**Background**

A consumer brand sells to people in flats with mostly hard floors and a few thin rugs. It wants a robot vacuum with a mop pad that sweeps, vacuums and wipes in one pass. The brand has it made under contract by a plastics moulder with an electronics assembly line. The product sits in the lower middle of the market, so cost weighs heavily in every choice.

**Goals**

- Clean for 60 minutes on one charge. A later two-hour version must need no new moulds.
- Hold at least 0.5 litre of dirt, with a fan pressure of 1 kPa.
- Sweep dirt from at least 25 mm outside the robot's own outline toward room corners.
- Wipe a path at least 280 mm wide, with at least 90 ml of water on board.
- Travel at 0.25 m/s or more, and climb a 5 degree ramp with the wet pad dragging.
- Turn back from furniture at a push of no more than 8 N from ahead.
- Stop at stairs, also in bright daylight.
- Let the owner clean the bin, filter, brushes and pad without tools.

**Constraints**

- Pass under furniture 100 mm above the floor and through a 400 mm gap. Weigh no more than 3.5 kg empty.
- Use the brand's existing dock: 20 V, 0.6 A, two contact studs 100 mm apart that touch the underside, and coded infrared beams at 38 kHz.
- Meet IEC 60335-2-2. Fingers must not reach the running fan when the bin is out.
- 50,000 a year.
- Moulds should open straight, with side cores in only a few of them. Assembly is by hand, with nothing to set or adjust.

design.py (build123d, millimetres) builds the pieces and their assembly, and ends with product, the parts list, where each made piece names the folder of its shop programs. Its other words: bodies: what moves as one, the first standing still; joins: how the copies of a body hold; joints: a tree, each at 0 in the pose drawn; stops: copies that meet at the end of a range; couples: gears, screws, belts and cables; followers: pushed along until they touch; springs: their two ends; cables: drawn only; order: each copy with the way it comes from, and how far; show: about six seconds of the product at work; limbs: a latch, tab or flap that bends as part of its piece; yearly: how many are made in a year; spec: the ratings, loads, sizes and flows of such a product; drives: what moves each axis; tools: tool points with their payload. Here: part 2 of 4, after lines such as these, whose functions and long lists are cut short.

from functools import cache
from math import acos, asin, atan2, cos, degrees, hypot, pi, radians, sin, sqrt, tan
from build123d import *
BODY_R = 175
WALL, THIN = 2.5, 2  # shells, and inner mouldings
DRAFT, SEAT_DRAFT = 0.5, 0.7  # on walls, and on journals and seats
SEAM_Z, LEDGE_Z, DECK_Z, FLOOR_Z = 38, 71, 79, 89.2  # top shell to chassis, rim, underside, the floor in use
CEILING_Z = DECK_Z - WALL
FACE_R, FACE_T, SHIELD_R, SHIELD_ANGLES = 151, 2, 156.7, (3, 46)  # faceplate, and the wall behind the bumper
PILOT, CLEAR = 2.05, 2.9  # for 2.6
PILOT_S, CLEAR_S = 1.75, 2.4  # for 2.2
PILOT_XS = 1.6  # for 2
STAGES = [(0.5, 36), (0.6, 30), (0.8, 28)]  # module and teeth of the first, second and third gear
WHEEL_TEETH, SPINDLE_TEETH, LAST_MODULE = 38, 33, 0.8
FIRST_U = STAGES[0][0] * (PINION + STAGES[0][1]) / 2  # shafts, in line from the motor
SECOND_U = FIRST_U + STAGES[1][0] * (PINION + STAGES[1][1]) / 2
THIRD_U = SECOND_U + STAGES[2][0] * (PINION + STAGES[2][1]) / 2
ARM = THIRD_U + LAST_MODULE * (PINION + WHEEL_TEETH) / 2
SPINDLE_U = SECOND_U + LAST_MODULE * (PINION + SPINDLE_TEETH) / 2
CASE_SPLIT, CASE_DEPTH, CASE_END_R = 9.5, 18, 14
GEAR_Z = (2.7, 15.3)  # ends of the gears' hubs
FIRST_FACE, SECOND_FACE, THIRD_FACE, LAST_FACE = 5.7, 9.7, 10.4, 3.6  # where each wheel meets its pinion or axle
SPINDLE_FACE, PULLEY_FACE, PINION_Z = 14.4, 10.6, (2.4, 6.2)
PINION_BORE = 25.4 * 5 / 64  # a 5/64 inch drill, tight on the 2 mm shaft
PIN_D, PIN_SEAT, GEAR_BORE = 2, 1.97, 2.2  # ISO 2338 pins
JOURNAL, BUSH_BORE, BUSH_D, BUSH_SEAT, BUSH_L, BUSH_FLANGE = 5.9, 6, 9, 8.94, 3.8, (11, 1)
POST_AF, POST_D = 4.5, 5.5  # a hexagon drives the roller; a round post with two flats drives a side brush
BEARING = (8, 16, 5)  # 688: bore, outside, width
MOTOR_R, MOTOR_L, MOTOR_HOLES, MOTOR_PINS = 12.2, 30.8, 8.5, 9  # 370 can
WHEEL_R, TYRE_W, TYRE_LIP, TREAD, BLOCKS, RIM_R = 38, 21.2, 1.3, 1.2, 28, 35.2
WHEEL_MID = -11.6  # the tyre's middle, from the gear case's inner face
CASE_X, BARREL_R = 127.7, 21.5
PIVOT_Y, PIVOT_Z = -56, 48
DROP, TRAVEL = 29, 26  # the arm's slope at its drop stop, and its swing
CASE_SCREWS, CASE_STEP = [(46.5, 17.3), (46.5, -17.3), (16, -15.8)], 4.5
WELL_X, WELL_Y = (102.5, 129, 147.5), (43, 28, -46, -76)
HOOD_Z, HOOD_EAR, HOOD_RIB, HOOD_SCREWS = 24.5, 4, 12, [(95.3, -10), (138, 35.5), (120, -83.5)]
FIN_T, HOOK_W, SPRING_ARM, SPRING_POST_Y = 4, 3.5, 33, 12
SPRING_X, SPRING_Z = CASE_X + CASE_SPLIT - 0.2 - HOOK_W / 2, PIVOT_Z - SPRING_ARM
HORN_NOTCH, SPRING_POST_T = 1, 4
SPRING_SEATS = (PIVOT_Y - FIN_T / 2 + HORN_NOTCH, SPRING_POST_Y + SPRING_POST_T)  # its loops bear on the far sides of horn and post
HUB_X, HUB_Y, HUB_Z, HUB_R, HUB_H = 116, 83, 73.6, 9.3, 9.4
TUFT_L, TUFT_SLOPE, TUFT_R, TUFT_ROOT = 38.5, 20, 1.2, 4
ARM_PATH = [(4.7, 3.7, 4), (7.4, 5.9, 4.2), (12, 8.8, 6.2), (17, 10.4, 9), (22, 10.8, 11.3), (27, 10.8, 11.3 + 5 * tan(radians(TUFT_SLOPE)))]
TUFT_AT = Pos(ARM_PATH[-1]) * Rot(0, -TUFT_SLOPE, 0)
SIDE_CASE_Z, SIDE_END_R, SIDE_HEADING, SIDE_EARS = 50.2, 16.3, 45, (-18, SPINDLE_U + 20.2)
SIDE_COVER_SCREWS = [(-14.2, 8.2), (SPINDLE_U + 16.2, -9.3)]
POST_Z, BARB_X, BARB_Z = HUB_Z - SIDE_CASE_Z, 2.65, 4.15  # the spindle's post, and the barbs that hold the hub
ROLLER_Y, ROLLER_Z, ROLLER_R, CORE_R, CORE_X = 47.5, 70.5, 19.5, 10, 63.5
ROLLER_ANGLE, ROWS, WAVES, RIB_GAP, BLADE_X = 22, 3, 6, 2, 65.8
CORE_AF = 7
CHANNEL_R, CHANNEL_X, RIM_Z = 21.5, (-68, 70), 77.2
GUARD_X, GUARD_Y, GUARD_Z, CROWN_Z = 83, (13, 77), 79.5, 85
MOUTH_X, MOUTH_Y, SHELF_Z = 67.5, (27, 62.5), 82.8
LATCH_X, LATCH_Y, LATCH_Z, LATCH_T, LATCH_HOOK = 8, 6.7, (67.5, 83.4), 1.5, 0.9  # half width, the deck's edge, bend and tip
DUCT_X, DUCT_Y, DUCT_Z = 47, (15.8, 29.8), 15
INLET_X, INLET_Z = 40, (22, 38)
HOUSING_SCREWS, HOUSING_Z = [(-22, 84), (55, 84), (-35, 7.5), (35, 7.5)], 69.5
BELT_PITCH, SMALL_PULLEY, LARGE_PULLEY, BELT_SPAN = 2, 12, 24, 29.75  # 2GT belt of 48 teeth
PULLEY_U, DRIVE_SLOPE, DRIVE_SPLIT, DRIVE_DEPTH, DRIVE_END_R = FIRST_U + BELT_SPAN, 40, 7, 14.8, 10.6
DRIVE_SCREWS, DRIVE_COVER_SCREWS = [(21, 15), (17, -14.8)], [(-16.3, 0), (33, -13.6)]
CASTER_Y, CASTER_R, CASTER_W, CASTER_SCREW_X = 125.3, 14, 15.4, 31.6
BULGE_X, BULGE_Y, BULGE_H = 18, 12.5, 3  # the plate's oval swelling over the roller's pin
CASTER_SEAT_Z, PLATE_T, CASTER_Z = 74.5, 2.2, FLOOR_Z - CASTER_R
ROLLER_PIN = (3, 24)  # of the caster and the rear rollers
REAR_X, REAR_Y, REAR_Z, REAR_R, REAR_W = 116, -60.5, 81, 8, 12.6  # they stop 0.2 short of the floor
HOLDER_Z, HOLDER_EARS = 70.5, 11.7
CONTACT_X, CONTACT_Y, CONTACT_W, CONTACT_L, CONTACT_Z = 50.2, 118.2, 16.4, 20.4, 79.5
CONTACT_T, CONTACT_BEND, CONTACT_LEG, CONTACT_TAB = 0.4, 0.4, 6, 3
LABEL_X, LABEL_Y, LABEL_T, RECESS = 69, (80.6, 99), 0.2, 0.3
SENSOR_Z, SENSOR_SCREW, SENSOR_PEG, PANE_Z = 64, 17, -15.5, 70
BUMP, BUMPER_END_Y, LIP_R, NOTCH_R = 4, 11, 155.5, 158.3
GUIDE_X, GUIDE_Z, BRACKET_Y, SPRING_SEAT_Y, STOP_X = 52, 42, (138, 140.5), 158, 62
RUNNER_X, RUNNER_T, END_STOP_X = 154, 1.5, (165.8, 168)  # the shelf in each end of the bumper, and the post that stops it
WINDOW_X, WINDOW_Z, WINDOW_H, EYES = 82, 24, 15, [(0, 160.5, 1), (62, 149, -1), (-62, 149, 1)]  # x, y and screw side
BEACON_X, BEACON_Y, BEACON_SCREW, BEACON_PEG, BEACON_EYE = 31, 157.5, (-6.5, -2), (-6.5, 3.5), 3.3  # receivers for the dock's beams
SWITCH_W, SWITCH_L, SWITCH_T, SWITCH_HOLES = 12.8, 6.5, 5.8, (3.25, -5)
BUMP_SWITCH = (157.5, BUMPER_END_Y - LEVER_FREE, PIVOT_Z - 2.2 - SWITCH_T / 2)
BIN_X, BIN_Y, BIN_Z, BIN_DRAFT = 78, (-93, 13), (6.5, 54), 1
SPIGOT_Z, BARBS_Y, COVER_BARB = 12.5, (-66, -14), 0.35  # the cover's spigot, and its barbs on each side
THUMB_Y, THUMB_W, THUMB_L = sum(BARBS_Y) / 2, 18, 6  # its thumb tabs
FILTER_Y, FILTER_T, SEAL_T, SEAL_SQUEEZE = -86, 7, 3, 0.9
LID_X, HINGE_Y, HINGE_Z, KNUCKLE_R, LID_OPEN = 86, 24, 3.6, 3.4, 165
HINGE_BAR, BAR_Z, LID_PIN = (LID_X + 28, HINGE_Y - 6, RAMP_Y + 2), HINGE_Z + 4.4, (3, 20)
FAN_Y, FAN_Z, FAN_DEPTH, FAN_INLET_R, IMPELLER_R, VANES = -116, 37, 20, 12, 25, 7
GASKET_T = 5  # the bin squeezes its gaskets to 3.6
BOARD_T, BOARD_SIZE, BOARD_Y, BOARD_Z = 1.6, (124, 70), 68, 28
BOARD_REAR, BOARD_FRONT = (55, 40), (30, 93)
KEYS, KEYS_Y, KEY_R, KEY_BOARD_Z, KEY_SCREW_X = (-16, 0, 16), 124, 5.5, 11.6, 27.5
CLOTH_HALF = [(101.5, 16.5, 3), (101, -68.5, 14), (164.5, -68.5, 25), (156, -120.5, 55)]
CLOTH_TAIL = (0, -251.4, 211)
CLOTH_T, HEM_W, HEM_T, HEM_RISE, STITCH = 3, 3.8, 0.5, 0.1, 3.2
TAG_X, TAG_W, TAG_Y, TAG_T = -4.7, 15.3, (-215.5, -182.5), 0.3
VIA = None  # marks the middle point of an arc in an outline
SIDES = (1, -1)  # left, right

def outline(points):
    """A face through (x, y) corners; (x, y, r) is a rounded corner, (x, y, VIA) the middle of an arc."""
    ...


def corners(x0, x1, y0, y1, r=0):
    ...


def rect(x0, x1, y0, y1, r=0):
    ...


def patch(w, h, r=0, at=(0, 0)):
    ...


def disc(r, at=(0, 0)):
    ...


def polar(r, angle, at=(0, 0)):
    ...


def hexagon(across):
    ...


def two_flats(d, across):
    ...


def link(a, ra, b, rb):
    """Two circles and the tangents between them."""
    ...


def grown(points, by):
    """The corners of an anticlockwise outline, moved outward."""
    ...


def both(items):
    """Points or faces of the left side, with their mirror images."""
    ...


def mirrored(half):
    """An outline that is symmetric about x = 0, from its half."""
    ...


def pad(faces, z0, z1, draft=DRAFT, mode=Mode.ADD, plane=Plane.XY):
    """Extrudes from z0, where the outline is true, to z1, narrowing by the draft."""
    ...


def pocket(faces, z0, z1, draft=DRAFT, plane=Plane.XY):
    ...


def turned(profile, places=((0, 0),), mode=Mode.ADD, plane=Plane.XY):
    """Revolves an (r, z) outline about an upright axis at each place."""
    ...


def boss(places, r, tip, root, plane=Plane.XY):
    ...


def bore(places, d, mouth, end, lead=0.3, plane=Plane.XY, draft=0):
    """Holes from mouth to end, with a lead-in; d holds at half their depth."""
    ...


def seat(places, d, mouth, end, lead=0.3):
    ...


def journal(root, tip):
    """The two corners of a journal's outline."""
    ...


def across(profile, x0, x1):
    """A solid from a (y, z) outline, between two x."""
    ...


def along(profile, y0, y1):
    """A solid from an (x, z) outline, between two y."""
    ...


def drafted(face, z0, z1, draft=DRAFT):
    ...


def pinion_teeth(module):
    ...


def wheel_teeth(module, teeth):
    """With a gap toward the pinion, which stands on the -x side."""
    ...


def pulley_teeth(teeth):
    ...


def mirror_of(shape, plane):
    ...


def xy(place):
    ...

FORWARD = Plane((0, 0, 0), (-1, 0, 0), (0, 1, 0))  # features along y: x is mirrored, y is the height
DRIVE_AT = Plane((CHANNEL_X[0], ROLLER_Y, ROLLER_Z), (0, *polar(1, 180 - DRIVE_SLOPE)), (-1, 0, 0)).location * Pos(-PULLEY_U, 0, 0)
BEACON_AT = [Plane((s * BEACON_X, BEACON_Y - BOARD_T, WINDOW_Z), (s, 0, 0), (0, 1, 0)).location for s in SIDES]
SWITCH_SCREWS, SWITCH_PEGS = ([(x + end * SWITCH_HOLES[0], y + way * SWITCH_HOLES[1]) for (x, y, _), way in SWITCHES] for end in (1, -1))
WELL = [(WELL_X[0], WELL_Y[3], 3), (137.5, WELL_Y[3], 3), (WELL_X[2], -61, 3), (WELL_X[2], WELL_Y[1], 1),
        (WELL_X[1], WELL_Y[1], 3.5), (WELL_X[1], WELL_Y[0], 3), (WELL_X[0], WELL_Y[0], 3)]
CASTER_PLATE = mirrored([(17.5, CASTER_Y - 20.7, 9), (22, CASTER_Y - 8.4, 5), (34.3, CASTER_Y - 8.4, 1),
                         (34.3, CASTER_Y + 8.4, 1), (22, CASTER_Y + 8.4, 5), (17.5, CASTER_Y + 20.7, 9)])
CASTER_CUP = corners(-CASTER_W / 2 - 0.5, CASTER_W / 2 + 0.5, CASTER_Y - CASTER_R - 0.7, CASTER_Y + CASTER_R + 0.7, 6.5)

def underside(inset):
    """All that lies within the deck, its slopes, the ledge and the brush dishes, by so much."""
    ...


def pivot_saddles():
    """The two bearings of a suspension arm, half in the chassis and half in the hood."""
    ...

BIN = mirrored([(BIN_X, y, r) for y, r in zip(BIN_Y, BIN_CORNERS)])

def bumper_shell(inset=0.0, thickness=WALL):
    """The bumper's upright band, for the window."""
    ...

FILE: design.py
def make_bumper_window():
    screws, pegs = ([(x + side * reach, y, WINDOW_Z) for x, y, side in EYES] + [tuple((place * Pos(*beacon, BOARD_T)).position) for place in BEACON_AT]
                    for reach, beacon in ((SENSOR_SCREW, BEACON_SCREW), (SENSOR_PEG, BEACON_PEG)))
    within = lambda x: sqrt((BODY_R - 2.2) ** 2 - x ** 2)
    with BuildPart() as part:
        add(bumper_shell(0, WALL + 0.5))
        pad(patch(2 * WINDOW_X, WINDOW_H, 4, (0, WINDOW_Z)), 140, BODY_R + 1, 1, Mode.INTERSECT, FORWARD)
        add(bumper_shell(WALL, 1.2) & (FORWARD.location * drafted(patch(2 * WINDOW_X + 6, WINDOW_H + 4, 5, (0, WINDOW_Z)), 140, BODY_R, 0)))
        for x, y, z in screws:
            boss([(-x, z)], 2.3, y, within(x), FORWARD)
            bore([(-x, z)], PILOT_S, y, y + 6, 0.2, FORWARD, SEAT_DRAFT)
        for x, y, z in pegs:
            boss([(-x, z)], 1.5, y, within(x), FORWARD)
            pad(disc(0.7, (-x, z)), y, y - 2, 0, plane=FORWARD)
    return part.part


# ======== Gears and bushes, shared by the wheel and brush drives

def make_motor_pinion():
    with BuildPart() as part:
        pad(pinion_teeth(STAGES[0][0]), *PINION_Z, 0)
        pocket(disc(PINION_BORE / 2), *PINION_Z, 0)
    return part.part


def make_first_gear():
    with BuildPart() as part:
        pad(wheel_teeth(*STAGES[0]), GEAR_Z[0], FIRST_FACE, 0)
        pad(pinion_teeth(STAGES[1][0]), FIRST_FACE, SECOND_FACE + 0.3, 0)
        pad(disc(2.3), SECOND_FACE + 0.3, GEAR_Z[1], 1)
        turned([(0, GEAR_Z[0]), (GEAR_BORE / 2 + 0.2, GEAR_Z[0]), (GEAR_BORE / 2 + 0.06, GEAR_Z[0] + 0.2), (GEAR_BORE / 2 - 0.02, 9),
                (GEAR_BORE / 2 + 0.06, GEAR_Z[1]), (0, GEAR_Z[1])], mode=Mode.SUBTRACT)
    return part.part


def make_second_gear():
    with BuildPart() as part:
        pad(wheel_teeth(*STAGES[1]), FIRST_FACE + 0.7, SECOND_FACE, 0)
        pad(pinion_teeth(STAGES[2][0]), SECOND_FACE, GEAR_Z[1], 0)
        pad(disc(2.3), FIRST_FACE + 0.7, GEAR_Z[0])
        bore([(0, 0)], GEAR_BORE, GEAR_Z[0], GEAR_Z[1], 0.2)
    return part.part


def make_third_gear():
    with BuildPart() as part:
        pad(wheel_teeth(*STAGES[2]), THIRD_FACE, GEAR_Z[1], 0)
        pad(pinion_teeth(LAST_MODULE), THIRD_FACE, GEAR_Z[0], 0)
        turned([(3, GEAR_Z[1]), (3.1, 12.8), (7.7, 12.8), (7.8, GEAR_Z[1])], mode=Mode.SUBTRACT)
        bore([(0, 0)], GEAR_BORE, GEAR_Z[0], GEAR_Z[1], 0.2)
    return part.part


def make_wheel_gear():
    """The last gear and the wheel's axle in one; two flats drive the hub."""
    with BuildPart() as part:
        pad(wheel_teeth(LAST_MODULE, WHEEL_TEETH), LAST_FACE, SECOND_FACE, 0)
        turned([(5, SECOND_FACE), (5.1, 6), (11.6, 6), (11.7, SECOND_FACE)], mode=Mode.SUBTRACT)
        turned([(0, -12.8), (3.5, -12.8), (3.83, -12.4), (3.98, -3.7), (4.01, -3.5), (4.01, 1.5), (5.15, 1.5), (5.2, LAST_FACE), (4.6, SECOND_FACE), (4.5, 11.8),
                *journal(11.8, 16.2), (JOURNAL / 2 - 0.4, 16.6), (0, 16.6)])  # radius 4.01 is the seat of a 688 bearing, and the journal runs in a bush
        pocket([rect(-5, 5, 2.88, 5), rect(-5, 5, -5, -2.88)], -13, -6, 1)
        seat([(0, 0)], PILOT, -12.8, -3)
        pocket(disc(1.6), 16.6, -1, 1)
    return part.part


def spindle_blank():
    """Its split post enters the hub two ways only, and in both the barbs on its flats snap into the hub's windows."""
    barb = [(1.8, POST_Z), (BARB_X + 0.04, POST_Z), (BARB_X, POST_Z + BARB_Z + 0.8), (2, POST_Z + 6.4), (1.8, POST_Z + 6.4)]
    with BuildPart() as part:
        pad(wheel_teeth(LAST_MODULE, SPINDLE_TEETH), THIRD_FACE, SPINDLE_FACE, 0)
        turned([(5, THIRD_FACE), (5.1, 12.4), (9.6, 12.4), (9.7, THIRD_FACE)], mode=Mode.SUBTRACT)
        turned([(0, 1.4), (JOURNAL / 2 - 0.4, 1.4), *journal(6.2, 1.8)[::-1], (4, 6.2), (4.1, THIRD_FACE), (4.1, 14.8),
                *journal(14.8, POST_Z), (0, POST_Z)])
        pad(two_flats(POST_D, POST_AF), POST_Z, POST_Z + 6.5, SEAT_DRAFT)
        add([Rot(0, 0, a) * along(barb, -0.8, 0.8) for a in (0, 180)])
        pocket(rect(-0.85, 0.85, -4, 4), POST_Z + 6.5, POST_Z - 3.1, SEAT_DRAFT)
        pocket(disc(1.5), 1.4, POST_Z - 5, 1)
    return part.part


def spindle_cores():
    under = [(2.2, POST_Z), (50, POST_Z), (50, POST_Z + BARB_Z + 0.55), (2.75, POST_Z + BARB_Z + 0.55), (2.15, POST_Z + BARB_Z - 0.05)]
    return [Rot(0, 0, a) * along(under, -1, 1) for a in (0, 180)]


def make_brush_spindle():
    with BuildPart() as part:
        add(spindle_blank())
        add(spindle_cores(), mode=Mode.SUBTRACT)
    return part.part


def make_belt_gear():
    with BuildPart() as part:
        pad(wheel_teeth(*STAGES[0]), GEAR_Z[0], FIRST_FACE, 0)
        pad(pulley_teeth(SMALL_PULLEY), FIRST_FACE, DRIVE_DEPTH - GEAR_Z[0], 0)
        bore([(0, 0)], GEAR_BORE, GEAR_Z[0], DRIVE_DEPTH - GEAR_Z[0], 0.2)
    return part.part


def make_roller_pulley():
    with BuildPart() as part:
        pad(pulley_teeth(LARGE_PULLEY), 5, PULLEY_FACE, 0)
        turned([(0, -0.8), *journal(5, -0.8)[::-1], (6, 5), (6, PULLEY_FACE), (8.2, PULLEY_FACE), (8.2, 11.6),
                *journal(11.6, 16), (JOURNAL / 2 - 0.4, 16.4), (0, 16.4)])
        pad(hexagon(POST_AF), -0.8, -4.5, SEAT_DRAFT)
        pocket(disc(1.6), 16.4, 0, 1)
    return part.part


def make_bush():
    with BuildPart() as part:
        pad(disc(BUSH_FLANGE[0] / 2), 0, -BUSH_FLANGE[1], 0)
        pad(disc(BUSH_D / 2), 0, BUSH_L, 0)
        pocket(disc(BUSH_BORE / 2), -BUSH_FLANGE[1], BUSH_L, 0)
    return part.part


# ======== Gear cases: a base that carries the motor, and a cover

def case_base(plan, split_z, pins, step=None):
    """Floor, walls and tongue, the pins' bosses and the motor's holes. plan(inset) gives the outline's faces; the wall may step in."""
    pad(plan(0), 0, step or split_z, 1)
    if step:
        pad(plan(0.35), step, split_z, 1)
    pad(plan(1.15), split_z, split_z + 1, 0)
    pocket(plan(THIN), split_z + 1, THIN, 1)
    pad([disc(2.5, (u, 0)) for u in pins], THIN, GEAR_Z[0] - 0.2, 0)
    bore([(u, 0) for u in pins], PIN_SEAT, GEAR_Z[0] - 0.2, 1, 0.2)
    pocket([disc(3.3), disc(1.65, (0, MOTOR_HOLES)), disc(1.65, (0, -MOTOR_HOLES))], 0, THIN, 0)


def case_cover(plan, split_z, depth, pins, pin_end, screws=(), edge=0):
    shells = [drafted(face, split_z, depth, 1) for face in plan(0.15)]
    add([shell.fillet(edge, shell.faces().sort_by(Axis.Z)[-1].edges()) if edge else shell for shell in shells])
    if screws:
        pad([disc(3.25, at) for at in screws], split_z, depth, 1)
    pocket(plan(THIN), split_z, depth - THIN, 1)
    pocket(plan(1.05), split_z, split_z + 1.1, 0)
    if screws:
        pad([disc(3.1, at) for at in screws], depth - THIN, split_z, SEAT_DRAFT)
    pad([disc(2.5, (u, 0)) for u in pins], depth - THIN, depth - GEAR_Z[0] + 0.2, 0)
    bore([(u, 0) for u in pins], PIN_D + 0.04, depth - GEAR_Z[0] + 0.2, pin_end + 0.1, 0.2)


def case_ears(plan, length, places):
    """Lugs on the outside of a case whose shafts span this length."""
    roots = [Vector(u, v) + (Vector(min(max(u, 0), length), 0) - Vector(u, v)).normalized() * 7 for u, v in places]
    return [(link(at, 2.9, (root.X, root.Y), 2.91) - plan(0.7)[0]).face() for at, root in zip(places, roots)]


def wheel_case_plan(inset):
    return [link((0, 0), CASE_END_R - inset, (ARM, 0), 16.6 - inset), disc(BARREL_R - inset, (ARM, 0))]


FIN = Rot(0, 0, 180 - DROP)  # its +y points to the top of the robot when the wheel has dropped


def make_left_gear_case():
    with BuildPart() as part:
        case_base(wheel_case_plan, CASE_SPLIT, (FIRST_U, SECOND_U, THIRD_U), CASE_STEP)
        pad([disc(3.35, at) for at in CASE_SCREWS], 0, CASE_SPLIT, 1)
        pocket([disc(3.4, at) for at in CASE_SCREWS], CASE_SPLIT, CASE_SPLIT + 2, 0)
        seat(CASE_SCREWS, PILOT_S, CASE_SPLIT, 1.5, 0.2)
        # sleeve round the motor, which is the inner pivot
        turned([(MOTOR_R + 0.15, 0), (CASE_END_R - 0.05, 0), (CASE_END_R - 0.3, -28.5), (MOTOR_R + 0.4, -28.5)])
        # fin for stops, drop switch and spring
        fin = rect(-FIN_T / 2, FIN_T / 2, CASE_END_R - 1, 29.5, 0.5)
        horn = outline([(-FIN_T / 2, 20), (-FIN_T, CASE_END_R - 1.4), (FIN_T, CASE_END_R - 1.4), (FIN_T / 2, 20), (FIN_T / 2, SPRING_ARM - 1), (FIN_T / 2 - HORN_NOTCH, SPRING_ARM, VIA),
                        (FIN_T / 2, SPRING_ARM + 1), (FIN_T / 2, SPRING_ARM + 4), (-FIN_T / 2, SPRING_ARM + 4)])
        pad(FIN * fin, 0, -14)
        pad(FIN * horn, 0, CASE_SPLIT - 0.2)
        pocket(FIN * rect(-FIN_T, FIN_T, SPRING_ARM - 3, SPRING_ARM + 6), 0, CASE_SPLIT - 0.2 - HOOK_W, 1)  # its tip takes the spring's loop
        # seat of a 688 bearing, 8 x 16 x 5
        pad(disc(10, (ARM, 0)), 0, -5, 1)
        seat([(ARM, 0)], BEARING[1] - 0.06, THIN, 1.5 - BEARING[2])
        pocket(disc(6.8, (ARM, 0)), -6, 0, 0)
    return part.part


def make_left_gear_cover():
    step_u, step_z = 4.6, 12.8  # the low end clears the body's side
    with BuildPart() as part:
        case_cover(wheel_case_plan, CASE_SPLIT, CASE_DEPTH, (FIRST_U, SECOND_U, THIRD_U), 17, CASE_SCREWS, 1.5)
        add(drafted(rect(-20, step_u + THIN, -20, 20), CASE_DEPTH, step_z - THIN + 0.2) & drafted(wheel_case_plan(1)[0], CASE_SPLIT, CASE_DEPTH - 1, 0))
        pocket(rect(-20, step_u, -20, 20), CASE_DEPTH + 1, step_z)
        inner_face = WELL_X[2] - CASE_X - 0.1
        turned([(0, step_z), (5.1, step_z), (5, inner_face), (4, inner_face), (4, inner_face + 3), (3.6, inner_face + 3.5), (0, inner_face + 3.5)])
        pocket(disc(2.3), CASE_SPLIT, inner_face + 1.5)
        pocket([disc(2.25, at) for at in CASE_SCREWS], CASE_DEPTH, CASE_SPLIT + WALL)
        pocket([disc(CLEAR_S / 2, at) for at in CASE_SCREWS], CASE_SPLIT, CASE_DEPTH, 0)
        pad(disc(6.5, (ARM, 0)), CASE_DEPTH - THIN, 13, 0)
        seat([(ARM, 0)], BUSH_SEAT, 13, 17)
    return part.part


def make_right_gear_case():
    return mirror_of(make_left_gear_case(), Plane.XZ)


def make_right_gear_cover():
    return mirror_of(make_left_gear_cover(), Plane.XZ)


def side_case_plan(inset):
    return [link((0, 0), CASE_END_R - inset, (SPINDLE_U, 0), SIDE_END_R - inset)]


def side_case_ears():
    """Two hold the case in the chassis, and two hold its cover."""
    return case_ears(side_case_plan, SPINDLE_U, [*((u, 0) for u in SIDE_EARS), *SIDE_COVER_SCREWS])


def make_brush_case():
    with BuildPart() as part:
        case_base(side_case_plan, CASE_SPLIT, (FIRST_U, SECOND_U))
        pad(side_case_ears(), 0, CASE_SPLIT, 1)
        seat(SIDE_COVER_SCREWS, PILOT_S, CASE_SPLIT, 1.5, 0.2)
        seat([(u, 0) for u in SIDE_EARS], CLEAR, CASE_SPLIT, 0)
        pad(disc(6.5, (SPINDLE_U, 0)), THIN, 5, 0)
        seat([(SPINDLE_U, 0)], BUSH_SEAT, 5, 1)
    return part.part


def make_brush_case_cover():
    with BuildPart() as part:
        case_cover(side_case_plan, CASE_SPLIT, CASE_DEPTH, (FIRST_U, SECOND_U), 17)
        pad(side_case_ears(), CASE_SPLIT, CASE_SPLIT + THIN, 0)
        pocket([*(disc(CLEAR / 2, (u, 0)) for u in SIDE_EARS), *(disc(CLEAR_S / 2, at) for at in SIDE_COVER_SCREWS)], CASE_SPLIT, CASE_DEPTH, 0)
        pad(disc(6.5, (SPINDLE_U, 0)), CASE_DEPTH, CASE_DEPTH + 1, 0)
        bore([(SPINDLE_U, 0)], BUSH_SEAT, CASE_DEPTH - THIN, CASE_DEPTH + 2)
    return part.part


def drive_case_plan(inset):
    return [link((0, 0), CASE_END_R - inset, (PULLEY_U, 0), DRIVE_END_R - inset)]


def make_drive_case():
    """Its floor also closes the end of the roller's channel."""
    r, top = CHANNEL_R + THIN, CEILING_Z - 0.2 - ROLLER_Z
    end_wall = Pos(PULLEY_U, 0) * Rot(0, 0, -DRIVE_SLOPE) * outline([(-sqrt(r * r - top * top), top), (0, -r, VIA), (sqrt(r * r - top * top), top)])
    with BuildPart() as part:
        pad(end_wall, 0, THIN, 0)
        case_base(drive_case_plan, DRIVE_SPLIT, (FIRST_U,))
        pad([disc(3.25, at) for at in DRIVE_SCREWS], 0, DRIVE_SPLIT, 1)
        pocket([disc(3.3, at) for at in DRIVE_SCREWS], DRIVE_SPLIT, DRIVE_SPLIT + 2, 0)
        seat(DRIVE_SCREWS, CLEAR, DRIVE_SPLIT, 0)
        pad(case_ears(drive_case_plan, PULLEY_U, DRIVE_COVER_SCREWS), 0, DRIVE_SPLIT, 1)
        seat(DRIVE_COVER_SCREWS, PILOT_S, DRIVE_SPLIT, 1.5, 0.2)
        pad(disc(6.5, (PULLEY_U, 0)), THIN, BUSH_L, 0)
        seat([(PULLEY_U, 0)], BUSH_SEAT, BUSH_L, 0)
    return part.part


def make_drive_cover():
    with BuildPart() as part:
        boss([(FIRST_U, 0)], 2.6, DRIVE_DEPTH + 3.6, DRIVE_DEPTH)  # a long seat for the pin that takes the belt's pull
        case_cover(drive_case_plan, DRIVE_SPLIT, DRIVE_DEPTH, (FIRST_U,), 17, DRIVE_SCREWS)
        pad(case_ears(drive_case_plan, PULLEY_U, DRIVE_COVER_SCREWS), DRIVE_SPLIT, DRIVE_SPLIT + THIN, 0)
        pocket([disc(CLEAR_S / 2, at) for at in DRIVE_COVER_SCREWS], DRIVE_SPLIT, DRIVE_DEPTH, 0)
        seat(DRIVE_SCREWS, CLEAR, DRIVE_SPLIT, DRIVE_DEPTH)
        pad(disc(6.2, (PULLEY_U, 0)), DRIVE_DEPTH, DRIVE_DEPTH + 3, 0)
        seat([(PULLEY_U, 0)], BUSH_SEAT, DRIVE_DEPTH - THIN, DRIVE_DEPTH + 2)
    return part.part


# ======== Wheels

def tyre_keys(play):
    return [Rot(0, 0, a) * rect(RIM_R - 0.8 - play, RIM_R + 0.5, -1.5 - play, 1.5 + play) for a in range(30, 360, 60)]


def make_wheel_hub():
    near, far = WHEEL_MID + TYRE_W / 2, WHEEL_MID - TYRE_W / 2 + TYRE_LIP
    with BuildPart() as part:
        turned([(CLEAR / 2, -15), (3.3, -15), (3.5, far - 0.8, 0.5), (RIM_R - 4, far), (RIM_R - 0.26, far), (RIM_R - 0.03, near), (RIM_R - 2.2, near),
                (RIM_R - 2.5, far + THIN, 1), (6.7, far + THIN - 0.6), (6.4, -6), (5.25, -6), (5.2, -3.5), (CLEAR / 2, -3.5)])
        pad([Rot(0, 0, a) * rect(6, RIM_R - 1.5, -0.8, 0.8) for a in range(0, 360, 60)], far + 1, -7)
        pocket(tyre_keys(0.05), far, far + 3, 0)
        bore([(0, 0)], 8.06, -3.5, -6.2)
        add(drafted(disc(3.98), -6, -12.8, 1) & drafted(rect(-5, 5, -3.04, 3.04), -6, -12.8, 1), mode=Mode.SUBTRACT)
    return part.part


def make_tyre():
    half, base, pitch = TYRE_W / 2, WHEEL_R - TREAD, 360 / BLOCKS
    shoulder = [(-3.6, 6, 0.6), (3.6, 6, 0.6), (3.6, half + 1), (-3.6, half + 1)]
    middle = [(-3.9, 0.7), (3.9, 0.7), (2, 4.6), (-2, 4.6)]
    with BuildPart() as part:
        crown = turned([(base - 0.8, -half), (WHEEL_R - 0.7, -half), (WHEEL_R, 0, VIA), (WHEEL_R - 0.7, half), (base - 0.8, half)], mode=Mode.PRIVATE)
        blocks = [Rot(0, 0, turn) * (across([(y, s * z, *r) for y, z, *r in points], 30, 40) & Rot(0, 0, 180) * crown)
                  for points, turn in ((shoulder, 0), (middle, pitch / 6)) for s in SIDES]
        turned([(RIM_R - 1.4, -half), (base - 0.3, -half), (base, 0, VIA), (base - 0.3, half), (RIM_R, half),
                (RIM_R, TYRE_LIP - half), (RIM_R - 1.4, TYRE_LIP - half)])
        pad(tyre_keys(0), TYRE_LIP - half, TYRE_LIP - half + 2.8, 0)
        add([Rot(0, 0, k * pitch) * block for k in range(BLOCKS) for block in blocks])
    return part.part


def make_left_hood():
    """It covers the wheel, holds the arm's pivot and ends its swing. Its outer wing carries the bumper's end and switch."""
    axle_y, axle_z = polar(ARM, DROP - TRAVEL, (PIVOT_Y, PIVOT_Z))
    arch = lambda r: Solid.make_cylinder(r, 60, Plane((WELL_X[0] - 10, axle_y, axle_z), (0, 0, 1), (1, 0, 0)))
    over_wheel = lambda by: drafted(outline(grown(corners(WELL_X[0], WELL_X[1], -50, WELL_Y[0], 3), by)), PIVOT_Z, 0, 1)
    slot_rear = PIVOT_Y - (PIVOT_Z - HOOD_Z) * tan(radians(TRAVEL)) - FIN_T / 2 / cos(radians(TRAVEL)) - 0.5
    ears = list(zip(HOOD_SCREWS, (0, -90, 90)))  # each with the way to the hood's wall
    wing_z, runner_z, stop_y = BUMP_SWITCH[2] + SWITCH_T / 2, BUMP_SWITCH[2] + RUNNER_T / 2 + 0.2, BUMPER_END_Y - BUMP
    wing = [(WELL_X[2] + 1, -3), (END_STOP_X[1] + 0.3, -3, 1), (END_STOP_X[1] + 0.3, stop_y + 0.5, 1), (163, 14, 3), (163, 25, 3), (WELL_X[2] + 1, 25)]
    with BuildPart() as part:
        pad(outline(grown(WELL, 0.2 + THIN)), PIVOT_Z, HOOD_Z, 1)
        add(arch(WHEEL_R + 1.6 + THIN) & over_wheel(0.1 + THIN))
        # the ears are deep cups, since they bear all the weight that comes on the wheel's stop
        pad([link(at, 4.5, polar(7.3, way, at), 4.6) for at, way in ears], PIVOT_Z, PIVOT_Z - HOOD_RIB, 1)
        pocket([link(at, 2.9, polar(2, way, at), 2.91) for at, way in ears], PIVOT_Z - HOOD_RIB, PIVOT_Z - HOOD_EAR, 1)
        pad(outline(wing), PIVOT_Z, wing_z, 0)
        pocket(outline(grown(WELL, 0.2)), PIVOT_Z, HOOD_Z + THIN, 1)
        add(arch(WHEEL_R + 1.6) & over_wheel(0.1), mode=Mode.SUBTRACT)
        add(pivot_saddles(), mode=Mode.SUBTRACT)
        pocket(rect(CASE_X - 15, CASE_X + CASE_SPLIT + 1, slot_rear, PIVOT_Y + FIN_T / 2), HOOD_Z - 1, HOOD_Z + 3, 0)
        pad(rect(WELL_X[1] + 0.3, WELL_X[2] + 1, axle_y - 1.2, axle_y + 1.2), HOOD_Z + 1, axle_z - BARREL_R + 0.02)  # the gear case rests on it
        pad(patch(HOOK_W + 0.6, 8, 1, (SPRING_X, SPRING_POST_Y + 3.9)), HOOD_Z, SPRING_Z + 0.4)  # post for the spring's loop
        pad(patch(HOOK_W, SPRING_POST_T, 1, (SPRING_X, SPRING_POST_Y + SPRING_POST_T / 2 + 0.02)), SPRING_Z + 0.4, SPRING_Z - 5)
        add(across([(14.5, wing_z), (24, wing_z), (21, runner_z), (14.6, runner_z)], 159, 161))  # the runner slides on it
        pad(rect(*END_STOP_X, -2, stop_y), wing_z, BUMP_SWITCH[2] - 2)
        for screw, peg, z in zip(SWITCH_SCREWS, SWITCH_PEGS, (HOOD_Z, wing_z)):
            boss([screw], 2.1, z + 6, z + 1)
            bore([screw], PILOT_XS, z, z + 6, 0.2)
            pad(disc(0.95, peg), z, z - 3, 0)
        seat(HOOD_SCREWS, CLEAR, PIVOT_Z, PIVOT_Z - HOOD_EAR)
    return part.part


def make_right_hood():
    return mirror_of(make_left_hood(), Plane.YZ)


def coil(outer, wire, length):
    with BuildPart() as part:
        pad(disc(outer / 2), 0, length, 0)
        pocket(disc(outer / 2 - wire), 0, length, 0)
    return part.part


WHEEL_SPRING = dict(outer=7.4, wire=0.8, length=SPRING_SEATS[1] - SPRING_SEATS[0])
BUMPER_SPRING = dict(outer=9, wire=0.6, length=SPRING_SEAT_Y - BRACKET_Y[1])


def make_wheel_spring():
    return coil(**WHEEL_SPRING)


def make_bumper_spring():
    return coil(**BUMPER_SPRING)


# ======== Side brushes

def hub_blank():
    with BuildPart() as part:
        turned([(0, 0), (HUB_R, 0), (HUB_R - 0.15, HUB_H, 3), (5.4, HUB_H), (5.2, HUB_H - 0.3), (3.4, HUB_H - 0.3), (3.2, HUB_H), (0, HUB_H)])
        turned([(4.3, 0), (4.4, 6.6), (7.5, 6.6), (7.6, 0)], mode=Mode.SUBTRACT)
        pocket([Rot(0, 0, a) * rect(6, 11, -2.4, 2.4) for a in (0, 180)], 0, 6.4, 1)
        pocket(two_flats(POST_D + 0.1, POST_AF + 0.1), 0, 6.8, SEAT_DRAFT)
    return part.part


def hub_cores():
    """Windows for the spindle's barbs."""
    return [Rot(0, 0, a) * along(corners(1.5, 40, BARB_Z, 6.2), -1.1, 1.1) for a in (0, 180)]


def make_brush_hub():
    with BuildPart() as part:
        add(hub_blank())
        add(hub_cores(), mode=Mode.SUBTRACT)
    return part.part

ARM_HEADING = degrees(atan2(ARM_PATH[1][1], ARM_PATH[1][0]))


def tuft_roots():
    return [Rot(0, 0, a) * TUFT_AT * Solid.make_cylinder(TUFT_R, 14, Plane.YZ.offset(-TUFT_ROOT)) for a in (0, 180)]


def make_left_brush_arms():
    lens = outline([(-2.2, 0), (0, -1.9, VIA), (2.2, 0), (0, 1.9, VIA)])
    path = [Vector(point) for point in ARM_PATH]
    ways = [path[1] - path[0], *(b - a for a, b in zip(path, path[2:-1])), path[-1] - path[-2], path[-1] - path[-2]]
    with BuildPart() as part:
        loft([Plane(point, (-way.Y, way.X, 0), way).location * lens for point, way in zip(path, ways)])
        add(Rot(0, 0, 180) * part.part)
        turned([(4.18, 0.5), (7.6, 0.5), (7.5, 6.6), (4.28, 6.6)])
        add(tuft_roots(), mode=Mode.SUBTRACT)
    return part.part


def make_right_brush_arms():
    return mirror_of(make_left_brush_arms(), Plane.XZ)


def make_tuft():
    """A bundle of nylon bristles, along x from the end of its arm."""
    star = lambda w, h: outline([(w * (1 - 0.25 * (k % 2)) * cos(k * pi / 10), h * (1 - 0.35 * (k % 2)) * sin(k * pi / 10)) for k in range(20)])
    with BuildPart() as part:
        loft([Plane.YZ.location * star(1.6, 1.4), Plane.YZ.offset(TUFT_L).location * star(3.4, 1.3)], ruled=True)
        pad(disc(TUFT_R), 0, -TUFT_ROOT, 0, plane=Plane.YZ)
    return part.part


# ======== Roller, along z; its blades and bristle rows slide into T-slots

SLOT = [(CORE_R - 2.2, 0.9), (CORE_R - 2.2, 1.8), (CORE_R - 4.2, 1.8)]


def core_section():
    """Outline and bore of the roller's core."""
    mouth, points = degrees(asin(SLOT[0][1] / CORE_R)), []
    for a in range(0, 360, 180 // ROWS):
        points += [xy(Rot(0, 0, a) * Pos(r, s * w)) for s in (-1, 1) for r, w in SLOT[::-s]]
        points += [polar(CORE_R, a + mouth + (180 / ROWS - 2 * mouth) * k / 8) for k in range(9)]
    return points, [polar(CORE_AF / sqrt(3), a + 30) for a in range(0, 360, 60)]


def make_roller_core():
    outer, hole = core_section()
    with BuildPart() as part:
        pad(outline(outer), -CORE_X, CORE_X, 0)
        pocket(outline(hole), -CORE_X, CORE_X, 0)
    return part.part


def strip_foot():
    (neck_r, neck), (_, head), (floor, _) = SLOT
    half = [(CORE_R + 0.6, neck - 0.05), (neck_r - 0.05, neck - 0.05), (neck_r - 0.05, head - 0.05), (floor + 0.05, head - 0.05)]
    pad(outline(half + [(r, -w) for r, w in reversed(half)]), -CORE_X + 0.1, CORE_X - 0.1, 0)


def make_roller_blade():
    def edge(r, wave, side):
        """The blade's section at radius r."""
        steps = 4 * WAVES
        line = lambda y: Edge.make_spline([Vector(r, y + wave * sin(k * pi / 2), side * (RIB_GAP + (BLADE_X - RIB_GAP) * k / steps))
                                           for k in range(steps + 1)])
        front, back = line(0.55), line(-0.55)
        return Face(Wire([front, Edge.make_line(front @ 1, back @ 1), back, Edge.make_line(back @ 0, front @ 0)]))

    with BuildPart() as part:
        strip_foot()
        for side in SIDES:
            loft([edge(CORE_R + 0.6, 0.15, side), edge(ROLLER_R - 0.2, 1.3, side)], ruled=True)
    return part.part


def make_bristle_strip():
    tuft = lambda z, lean: Solid.extrude(Pos(0, 0, z) * outline([(CORE_R + 0.5, -0.8), (ROLLER_R - 0.5, lean - 3), (ROLLER_R - 0.1, lean),
                                                                 (ROLLER_R - 0.5, lean + 3), (CORE_R + 0.5, 0.8)]), (0, 0, 2))
    with BuildPart() as part:
        strip_foot()
        add([tuft(s * (RIB_GAP + 2.5 + 2.3 * k) - 1, 0.5 * (-1) ** k) for s in SIDES for k in range(26)])
    return part.part


def roller_end():
    pad(disc(CORE_R + 0.3), 0, 2, 0)
    pad(Rot(0, 0, 30) * hexagon(CORE_AF - 0.08), 0, -6, 0)


def make_roller_socket():
    with BuildPart() as part:
        roller_end()
        pad(disc(5), 2, 3.5, 0)
        pocket(Rot(0, 0, 30) * hexagon(POST_AF + 0.15), 3.5, -0.4, 0)
        pocket(disc(2), -6, -2)
    return part.part


def make_roller_journal():
    with BuildPart() as part:
        roller_end()
        turned([(0, 2), (4.2, 2), (4.2, 3.5), *journal(3.5, 9), (JOURNAL / 2 - 0.4, 9.4), (0, 9.4)])
        pocket(disc(1.5), -6, 7.4)
    return part.part


CAP_X, CAP_R = (CORE_X + 3.7, CORE_X + 12), 7


def make_idle_cap():
    """An acetal bearing for the roller's nylon journal. Along z, with its flat toward +y."""
    with BuildPart() as part:
        pad(outline([(-CAP_R, 0), (0, -CAP_R, VIA), (CAP_R, 0), (CAP_R, CAP_R, 1.5), (-CAP_R, CAP_R, 1.5)]), *CAP_X)
        seat([(0, 0)], JOURNAL + 0.15, CAP_X[0], CAP_X[1] - 2)
        turned([(4.4, CAP_X[0]), (4.5, CAP_X[1] - 2), (5.5, CAP_X[1] - 2), (5.6, CAP_X[0])], mode=Mode.SUBTRACT)
    return part.part


def channel(r, x0, x1):
    """A trough under the roller's axis, open to the guard."""
    return across([(ROLLER_Y - r - 0.15, RIM_Z), (ROLLER_Y - r, ROLLER_Z), (ROLLER_Y, ROLLER_Z - r, VIA), (ROLLER_Y + r, ROLLER_Z), (ROLLER_Y + r + 0.15, RIM_Z)], x0, x1)


def housing_blank():
    """The roller's channel and the duct up to the bin."""
    until = lambda x: drafted(rect(-90, x, 0, 100), RIM_Z, 0, 1)
    with BuildPart() as part:
        add([channel(CHANNEL_R + THIN, CHANNEL_X[0], 90) & until(CHANNEL_X[1] + THIN), channel(CAP_R + 0.1 + THIN, 0, 90) & until(GUARD_X - 1)])
        pad(rect(CHANNEL_X[0], GUARD_X - 1, DUCT_Y[0], ROLLER_Y + CHANNEL_R + THIN + 0.15), RIM_Z, RIM_Z - THIN, 0)
        pad(rect(-DUCT_X, DUCT_X, *DUCT_Y, 3), RIM_Z - THIN, DUCT_Z)
        boss(both(BOARD_REAR), 2.7, BOARD_Z, 55)
        pad([link((x, y), 3.6, (x, ROLLER_Y + 20 if y > ROLLER_Y else DUCT_Y[0] + 5), 3.7) for x, y in HOUSING_SCREWS], HOUSING_Z - WALL, HOUSING_Z, 1)
        for x, y in HOUSING_SCREWS:
            wall, way = (ROLLER_Y + CHANNEL_R + THIN, 1) if y > ROLLER_Y else (DUCT_Y[0], -1)
            root = [(wall - way, HOUSING_Z - WALL), (wall + way * 1.2, HOUSING_Z - WALL), (wall + way, RIM_Z), (wall - way, RIM_Z)]
            add(across(root, x - 5, x + 5) & drafted(rect(x - 4.5, x + 4.5, 0, 100), RIM_Z, 0, 1))
        for u, v in DRIVE_SCREWS:
            _, y, z = (DRIVE_AT * Pos(u, v, 0)).position
            pad(rect(CHANNEL_X[0], CHANNEL_X[0] + 10, y - (3 if v < 0 else 4), y + 3), z + 11 if v < 0 else RIM_Z, z - 3)
            if v > 0:
                pocket(rect(CHANNEL_X[0] + 1.5, CHANNEL_X[0] + 8.5, y - 1.7, y + 1.5), RIM_Z, z + 2.2, 1)
        add([channel(CHANNEL_R, -90, 90) & until(CHANNEL_X[1]), channel(CAP_R + 0.1, 0, 90) & until(GUARD_X - 1 - THIN)], mode=Mode.SUBTRACT)
        pocket(rect(-DUCT_X + THIN, DUCT_X - THIN, DUCT_Y[0] + THIN, DUCT_Y[1] - THIN, 1), RIM_Z, DUCT_Z + THIN)
        pocket(rect(-DUCT_X + THIN + 0.2, DUCT_X - THIN - 0.2, DUCT_Y[1] - 4, DUCT_Y[1] + 4), RIM_Z, 58.5)
        pocket([disc(CLEAR / 2, at) for at in HOUSING_SCREWS], HOUSING_Z, HOUSING_Z - 3, 0)
        bore(both(BOARD_REAR), PILOT, BOARD_Z, BOARD_Z + 16)
    return part.part


def housing_cores():
    """Side cores: the duct's outlet; and the drive's face with its two pilot holes."""
    outlet = FORWARD.location * drafted(rect(-INLET_X, INLET_X, *INLET_Z, 3), -30, DUCT_Y[0] + THIN + 1.5, 0)
    face = Solid.make_box(30, 70, 50, Plane((CHANNEL_X[0] - 30, 12, 32)))
    pins = [DRIVE_AT * drafted(disc(PILOT / 2, at), 1, -8.5, 0) for at in DRIVE_SCREWS]
    return [outlet, face.fuse(*pins)]


def make_roller_housing():
    with BuildPart() as part:
        add(housing_blank())
        add(housing_cores(), mode=Mode.SUBTRACT)
    return part.part


def latch_section():
    """A V-spring from the guard's rear edge. A fingertip pushes its tab 2 mm forward with 6 N, and the hook leaves the deck."""
    (bend_z, tip_z), root, leg, hook_z = LATCH_Z, GUARD_Y[0], LATCH_Y + 0.3, CEILING_Z - 0.1
    centre = (root - 1.15, bend_z)
    bend = lambda r: [polar(r, -2, centre), (*polar(r, -85, centre), VIA), polar(r, -166, centre)]
    return [(root, RIM_Z), *bend(1), (leg + LATCH_T, hook_z), (leg + LATCH_T - 0.1, tip_z), (leg + 0.1, tip_z), (leg, hook_z),
            (LATCH_Y - LATCH_HOOK, hook_z), (LATCH_Y - LATCH_HOOK + 0.05, hook_z - 0.5), (leg + 1.35, hook_z - 5.4), *bend(1 + LATCH_T)[::-1], (root + LATCH_T, RIM_Z)]


def make_guard():
    base, (rear, front) = RIM_Z, GUARD_Y
    hump = lambda top, floor, y0=rear, y1=front: [(y0, floor), (y1, floor), (y1, top - CROWN_Z + GUARD_Z + 0.2), (MOUTH_Y[1], top), (MOUTH_Y[0] + 6, top),
                                                  (MOUTH_Y[0] - 1, min(top, CROWN_Z - 1)), (y0 + 1.5, min(top, CROWN_Z - 1)), (y0, top - CROWN_Z + GUARD_Z + 2)]
    band = lambda profile, x0, x1: across(profile, -90, 90) & drafted(rect(x0, x1, 0, 90), base, FLOOR_Z, 2)
    barrel = lambda r, x0, x1: Solid.make_cylinder(r, x1 - x0, Plane((x0, ROLLER_Y, ROLLER_Z), z_dir=(1, 0, 0))).split(Plane.XY.offset(base))
    with BuildPart() as part:
        pad(rect(-GUARD_X, GUARD_X, rear, front, 1.8), base, GUARD_Z, 0)
        add([band(hump(CROWN_Z, base), -MOUTH_X - 1.8, MOUTH_X + 1.8), band(hump(CROWN_Z - 1.2, base + 0.5, rear + 0.4, front - 2), -74.6, 74.6),
             *(band([(29, base), (front - 0.5, base), (front - 0.5, GUARD_Z + 0.2), (MOUTH_Y[1], CROWN_Z), (MOUTH_Y[0] + 6, CROWN_Z), (29, CROWN_Z - 1.5)], x - 0.9, x + 0.9) for x in (-73.5, 73.5)),
             barrel(12.8, -GUARD_X, GUARD_X)])
        pad(rect(-GUARD_X, GUARD_X, rear, front, 1.8), base, FLOOR_Z, 1.5, Mode.INTERSECT)
        # its hollow side, inside a rim that seats on the housing
        hollow = [(DUCT_Y[0] + 1.6, base), (ROLLER_Y + CHANNEL_R + 0.3, base), (ROLLER_Y + CHANNEL_R + 0.2, 80.8), (MOUTH_Y[1], CROWN_Z - 1.4),
                  (MOUTH_Y[1] - 1, CROWN_Z - 1.4), (MOUTH_Y[0] + 4, SHELF_Z - 1.4), (DUCT_Y[0] + 1.7, SHELF_Z - 1.4)]
        add([band(hollow, -MOUTH_X - 0.5, MOUTH_X + 0.5), barrel(11.2, -GUARD_X, 0), barrel(11.2, 0, CAP_X[0] + 1)], mode=Mode.SUBTRACT)
        pocket(rect(CAP_X[0], CAP_X[1] + 0.2, ROLLER_Y - CAP_R - 0.3, ROLLER_Y + CAP_R + 0.3), base, ROLLER_Z + CAP_R + 0.05, 0)
        add([drafted(rect(-MOUTH_X, MOUTH_X, MOUTH_Y[0] + y, MOUTH_Y[1]), CROWN_Z + 1, z, 1) for y, z in ((0, SHELF_Z), (3.5, base))], mode=Mode.SUBTRACT)
        rib = [(MOUTH_Y[0] + 3, SHELF_Z - 1.4), (MOUTH_Y[1] - 2, SHELF_Z - 1.4), (MOUTH_Y[1] - 0.5, CROWN_Z - 1.4), (MOUTH_Y[1], CROWN_Z - 1.4), (front - 1, GUARD_Z), (front - 1, GUARD_Z + 1), (MOUTH_Y[1], CROWN_Z + 0.4),
               (MOUTH_Y[0] + 8, CROWN_Z + 0.4), (MOUTH_Y[0] + 4, SHELF_Z - 0.1), (MOUTH_Y[0] + 3, SHELF_Z - 0.1)]
        add(band(rib, -1.3, 1.3))
        # stop behind the idle cap, two tabs at the front and the latch at the rear
        pad(rect(CAP_X[1] + 0.2, CAP_X[1] + 2.2, ROLLER_Y - 5, ROLLER_Y + 5), base, base - 3, 0)
        tab = [(front - 2, base + 0.5), (front - 2, CEILING_Z - 1.8), (front + 2.2, CEILING_Z - 1.8), (front + 2.2, CEILING_Z - 0.1), (front, CEILING_Z - 0.1), (front, base), (front - 1, base + 0.5)]
        add([across(tab, x - 5, x + 5) for x in (-38, 38)])
        add(across(latch_section(), -LATCH_X - 1, LATCH_X + 1) & drafted(rect(-LATCH_X, LATCH_X, 0, 20), CROWN_Z, 60, 1))
    return part.part


SCOOP = [(MOUTH_Y[0] + 0.1, SHELF_Z), (MOUTH_Y[0] + 3.6, SHELF_Z), (MOUTH_Y[0] + 8.8, FLOOR_Z - 1.2), (MOUTH_Y[0] + 8.1, FLOOR_Z - 0.5), (MOUTH_Y[0] + 0.1, SHELF_Z + 1.5)]
SCOOP_L = 44.7


def make_scoop():
    with BuildPart() as part:
        pad(outline(SCOOP), -SCOOP_L / 2, SCOOP_L / 2, 0, plane=Plane.YZ)
    return part.part


# ======== Caster and rear rollers

def caster_bulge(inset):
    """The oval swelling: the cap of a barrel that lies along the pin."""
    crown = (BULGE_Y ** 2 + BULGE_H ** 2) / (2 * BULGE_H)
    end_r, end = crown - BULGE_H * 1.2 ** 2, BULGE_X * 1.2
    section = [(0, -end), (end_r, -end), (crown, 0, VIA), (end_r, end), (0, end)]
    barrel = turned(section, [(CASTER_Y, DECK_Z + BULGE_H - crown - inset)], Mode.PRIVATE, Plane.YZ)
    return barrel.split(Plane.XY.offset(DECK_Z - inset - 1))


def make_caster_plate():
    """It keeps the roller's pin in its cradle. The axle is fixed: the crowned roller bears under 2 N, and skids in a turn."""
    screws, ceiling = both((CASTER_SCREW_X, CASTER_Y)), DECK_Z - PLATE_T
    with BuildPart() as part:
        pad(outline(CASTER_PLATE), CASTER_SEAT_Z, DECK_Z, DRAFT)
        add(underside(0), mode=Mode.INTERSECT)
        add(caster_bulge(0))
        pocket(patch(2 * BULGE_X + 2, 2 * CASTER_R + 4, 6, (0, CASTER_Y)), CASTER_SEAT_Z, ceiling, 0)
        pocket(patch(2 * CASTER_SCREW_X - 8, 12, 1, (0, CASTER_Y)), CASTER_SEAT_Z, ceiling, 0)
        add(caster_bulge(PLATE_T) - drafted(patch(50, 2.4, 0, (0, CASTER_Y)), 70, FLOOR_Z, 0), mode=Mode.SUBTRACT)  # a rib stays over the pin
        pocket(outline(grown(CASTER_CUP, -0.1)), ceiling, FLOOR_Z, 0)
        pocket(both(link(screws[0], 2.75, (40, CASTER_Y), 2.76)), DECK_Z - 2.3, FLOOR_Z, 0)
        pocket([disc(CLEAR / 2, at) for at in screws], 70, FLOOR_Z, 0)
    return part.part


def cored_roller(r, side_r, width, bore_d, groove):
    """A crowned roller along z, cored from both sides down to a web."""
    half = width / 2
    with BuildPart() as part:
        turned([(bore_d / 2, 0), (bore_d / 2 + 0.1, -half), (side_r, -half), (r, 0, VIA), (side_r, half), (bore_d / 2 + 0.1, half)])
        for s in SIDES:
            turned([(groove[0], s * half), (groove[0] + 0.1, s * 1.2), (groove[1] - 0.1, s * 1.2), (groove[1], s * half)], mode=Mode.SUBTRACT)
    return part.part


def make_caster_roller():
    return cored_roller(CASTER_R, 10, CASTER_W, ROLLER_PIN[0] + 0.1, (3.4, 9))


def make_rear_roller():
    return cored_roller(REAR_R, sqrt(REAR_R ** 2 - REAR_W ** 2 / 4), REAR_W, ROLLER_PIN[0] + 0.1, (2.6, 4.1))


def make_roller_holder():
    """Its prongs hold a rear roller's pin in the chassis."""
    ears = [(0, HOLDER_EARS), (0, -HOLDER_EARS)]
    with BuildPart() as part:
        pad([patch(25, 17, 4), link(ears[0], 3, ears[1], 3.01)], HOLDER_Z, HOLDER_Z - THIN, 0)
        pad(both(rect(REAR_W / 2 + 0.5, 12, -1.45, 1.45)), HOLDER_Z, REAR_Z - ROLLER_PIN[0] / 2)
        pocket([disc(CLEAR_S / 2, at) for at in ears], HOLDER_Z, HOLDER_Z - 3, 0)
    return part.part


# ======== Charging plates, label and sensor panes

def contact(folded):
    """A plate with two legs, whose ends are folded under the deck once it is fitted."""
    t, r, half, under = CONTACT_T, CONTACT_BEND, CONTACT_L / 2, CEILING_Z - CONTACT_Z
    if folded:
        tip = half - t - CONTACT_TAB
        end = [(half, under - t, r + t), (tip, under - t), (tip, under), (half - t, under, r)]
    else:
        tip = under + r - pi / 2 * (r + t / 2) - (CONTACT_TAB - r)
        end = [(half, tip), (half - t, tip)]
    with BuildPart() as part:
        pad(outline(mirrored([(half, t, r + t), *end, (half - t, 0, r)])), -CONTACT_LEG / 2, CONTACT_LEG / 2, 0, plane=Plane.YZ)
        pad(patch(CONTACT_W, CONTACT_L - 2 * (r + t), 0.5), 0, t, 0)
    return part.part


def make_charging_plate():
    return contact(folded=True)


def flat_piece(points, thickness, holes=()):
    with BuildPart() as part:
        pad(outline(points), 0, thickness, 0)
        for hole in holes:
            pocket(outline(hole), 0, thickness, 0)
    return part.part


def round_points(r):
    return corners(-r, r, -r, r, r)


# Pieces cut from sheet: outline, thickness and holes
FACE_END = degrees(acos((LID_X + 0.4) / FACE_R))
FACEPLATE = (mirrored([(HINGE_BAR[0] + 0.2, HINGE_BAR[2] + 0.2), (HINGE_BAR[0] + 0.2, HINGE_BAR[1] - 0.2), (LID_X + 0.4, HINGE_BAR[1] - 0.2),
                       polar(FACE_R, -FACE_END), (FACE_R, -FACE_R * tan(radians(FACE_END / 2)), FACE_R), (FACE_R, FACE_R, FACE_R)]), FACE_T,
             [corners(x - KEY_R - 0.25, x + KEY_R + 0.25, KEYS_Y - KEY_R - 0.25, KEYS_Y + KEY_R + 0.25, KEY_R + 0.25) for x in KEYS])
LABEL = (corners(-LABEL_X, LABEL_X, *LABEL_Y, 2), LABEL_T)
PANE = (corners(-5.6, 5.6, -2.05, 2.05, 0.5), 0.5)
DUCT_GASKET = (corners(-INLET_X - 5, INLET_X + 5, INLET_Z[0] - 5, INLET_Z[1] + 5, 5), GASKET_T, [corners(-INLET_X, INLET_X, *INLET_Z, 3)])
FAN_GASKET = (round_points(20), GASKET_T, [round_points(FAN_INLET_R + 1)])
FLAP = (corners(-INLET_X - 3, INLET_X + 3, INLET_Z[0] - 7, INLET_Z[1] + 2, 2), 0.5)
PACK_PAD = (corners(-19, 19, -20, 20, 3), 10)
BAFFLE = (corners(0, 11, -4, 4, 1), 4)  # keeps an eye's own light from its receiver, and shades a beacon receiver's inner side
WICK = (round_points(2.5), 5)
TAG = (corners(TAG_X - TAG_W / 2, TAG_X + TAG_W / 2, *TAG_Y, 0.5), TAG_T)
CLOTH_EDGE = mirrored([*CLOTH_HALF, CLOTH_TAIL])[::-1]
CLOTH = (grown(CLOTH_EDGE, -HEM_T), CLOTH_T)


def make_faceplate():
    return flat_piece(*FACEPLATE)


def make_label():
    return flat_piece(*LABEL)


def make_sensor_pane():
    return flat_piece(*PANE)


def make_duct_gasket():
    return flat_piece(*DUCT_GASKET)


def make_fan_gasket():
    return flat_piece(*FAN_GASKET)


def make_flap():
    return flat_piece(*FLAP)


def make_pack_pad():
    return flat_piece(*PACK_PAD)


def make_baffle():
    return flat_piece(*BAFFLE)


def make_wick():
    return flat_piece(*WICK)


def make_tag():
    return flat_piece(*TAG)


def make_cloth():
    return flat_piece(*CLOTH)


# ======== Bin and filter

def bin_wall(z):
    """How far the bin's wall has leaned in at this height."""
    return (z - BIN_Z[0]) * tan(radians(BIN_DRAFT))


def bin_blank():
    with BuildPart() as part:
        pad(outline(BIN), *BIN_Z, BIN_DRAFT)
        chamfer(part.faces().sort_by(Axis.Z)[-1].edges(), 1.5)  # it rides over the gaskets
        pocket(outline(grown(BIN, -THIN)), BIN_Z[0], BIN_Z[1] - THIN, BIN_DRAFT)
        guides = [rect(BIN_X - 8, BIN_X - 1.4, y - 0.9, y + 0.9) for y in (FILTER_Y - 1, FILTER_Y + FILTER_T + 1)]
        pad(both(guides), BIN_Z[1] - 1.5, SPIGOT_Z + 0.5)
        pocket(both(patch(8, THUMB_W, 0, (BIN_X, THUMB_Y))), BIN_Z[0], BIN_Z[0] + 2.5, 5)  # room under the cover's tabs
    return part.part


def bin_cores():
    inlet = FORWARD.location * drafted(rect(-INLET_X, INLET_X, *INLET_Z, 3), BIN_Y[1] - 4, BIN_Y[1] + 30, 0)
    outlet = FORWARD.location * drafted(disc(FAN_INLET_R, (0, FAN_Z)), BIN_Y[0] - 30, BIN_Y[0] + 4, 0)
    windows = along(corners(BIN_X - 4, BIN_X + 30, BIN_Z[0] + 1.8, BIN_Z[0] + 4.3), -4.3, 4.3)
    return [inlet, outlet, *(Pos(0, y, 0) * Rot(0, 0, a) * windows for a in (0, 180) for y in BARBS_Y)]


def make_bin():
    with BuildPart() as part:
        add(bin_blank())
        add(bin_cores(), mode=Mode.SUBTRACT)
    return part.part


def bin_cover_blank():
    top, wells, wall = BIN_Z[0] - THIN, [(0, -22), (0, -46)], BIN_X - THIN
    barb = along([(wall - 0.5, BIN_Z[0]), (wall + COVER_BARB, BIN_Z[0]), (wall + COVER_BARB, BIN_Z[0] + 2.6), (wall - 0.5, SPIGOT_Z - 0.1)], -4, 4)
    with BuildPart() as part:
        pad([outline(BIN), patch(2 * (BIN_X + THUMB_L), THUMB_W, 2, (0, THUMB_Y))], BIN_Z[0], top, 0)
        pad(outline(grown(BIN, 0.03 - THIN)), BIN_Z[0], SPIGOT_Z, BIN_DRAFT)
        pocket(outline(grown(BIN, -THIN - 1.5)), SPIGOT_Z, BIN_Z[0], 1)
        pad(patch(2 * wall - 2, 2.4, 0, (0, FILTER_Y + FILTER_T / 2)), BIN_Z[0], SPIGOT_Z, 1)  # presses on the filter's seal
        add([Pos(0, y, 0) * Rot(0, 0, a) * barb for a in (0, 180) for y in BARBS_Y])
        pad([patch(54, 20, 8, at) for at in wells], BIN_Z[0], BIN_Z[0] + 9, 2)  # finger wells
        pocket([patch(50, 16, 6, at) for at in wells], top, BIN_Z[0] + 7, 2)
    return part.part


def bin_cover_cores():
    wall = BIN_X - THIN - 0.08
    under = along([(wall, BIN_Z[0]), (wall + 30, BIN_Z[0]), (wall + 30, BIN_Z[0] + 2.4), (wall + 0.55, BIN_Z[0] + 2.4), (wall, BIN_Z[0] + 1.75)], -4.3, 4.3)
    return [Pos(0, y, 0) * Rot(0, 0, a) * under for a in (0, 180) for y in BARBS_Y]


def make_bin_cover():
    with BuildPart() as part:
        add(bin_cover_blank())
        add(bin_cover_cores(), mode=Mode.SUBTRACT)
    return part.part


FILTER = grown(mirrored([(-BIN_X + THIN + bin_wall(z), z) for z in (BIN_Z[1] - THIN, SPIGOT_Z)]), SEAL_SQUEEZE - SEAL_T)


def make_filter_frame():
    with BuildPart() as part:
        pad(outline(FILTER), 0, FILTER_T)
        pocket(outline(grown(FILTER, -THIN)), FILTER_T, 1.5)
        pocket([rect(x - 22, x + 22, FILTER[1][1] + 3, FILTER[0][1] - 3, 2) for x in (-47, 0, 47)], 0, 2, 0)
    return part.part


def make_filter_seal():
    """Foam tape round the frame."""
    with BuildPart() as part:
        pad(outline(grown(FILTER, SEAL_T)), 0.5, FILTER_T - 0.5, 0)
        pocket(outline(FILTER), 0, FILTER_T)
    return part.part


def make_filter():
    """Pleated paper."""
    (left, bottom), (_, top), *_ = grown(FILTER, -THIN - 0.06)
    width, pleats = -left, 24
    crest = [(width * (k / pleats - 1), 1.5 if k % 2 else FILTER_T - 0.6) for k in range(2 * pleats + 1)]
    with BuildPart() as part:
        pad(outline(crest + [(x, z + 0.6) for x, z in reversed(crest)]), -bottom, -top, 0, plane=Plane.XZ)
    return part.part


# ======== Fan, along z from the motor's face

SCROLL = [(-45, 34), (-45, 12), (-27.5, 12, 3.5), (-27.5, -29, 27.5), (31.5, -29, 29), (31.5, 34, 31)]
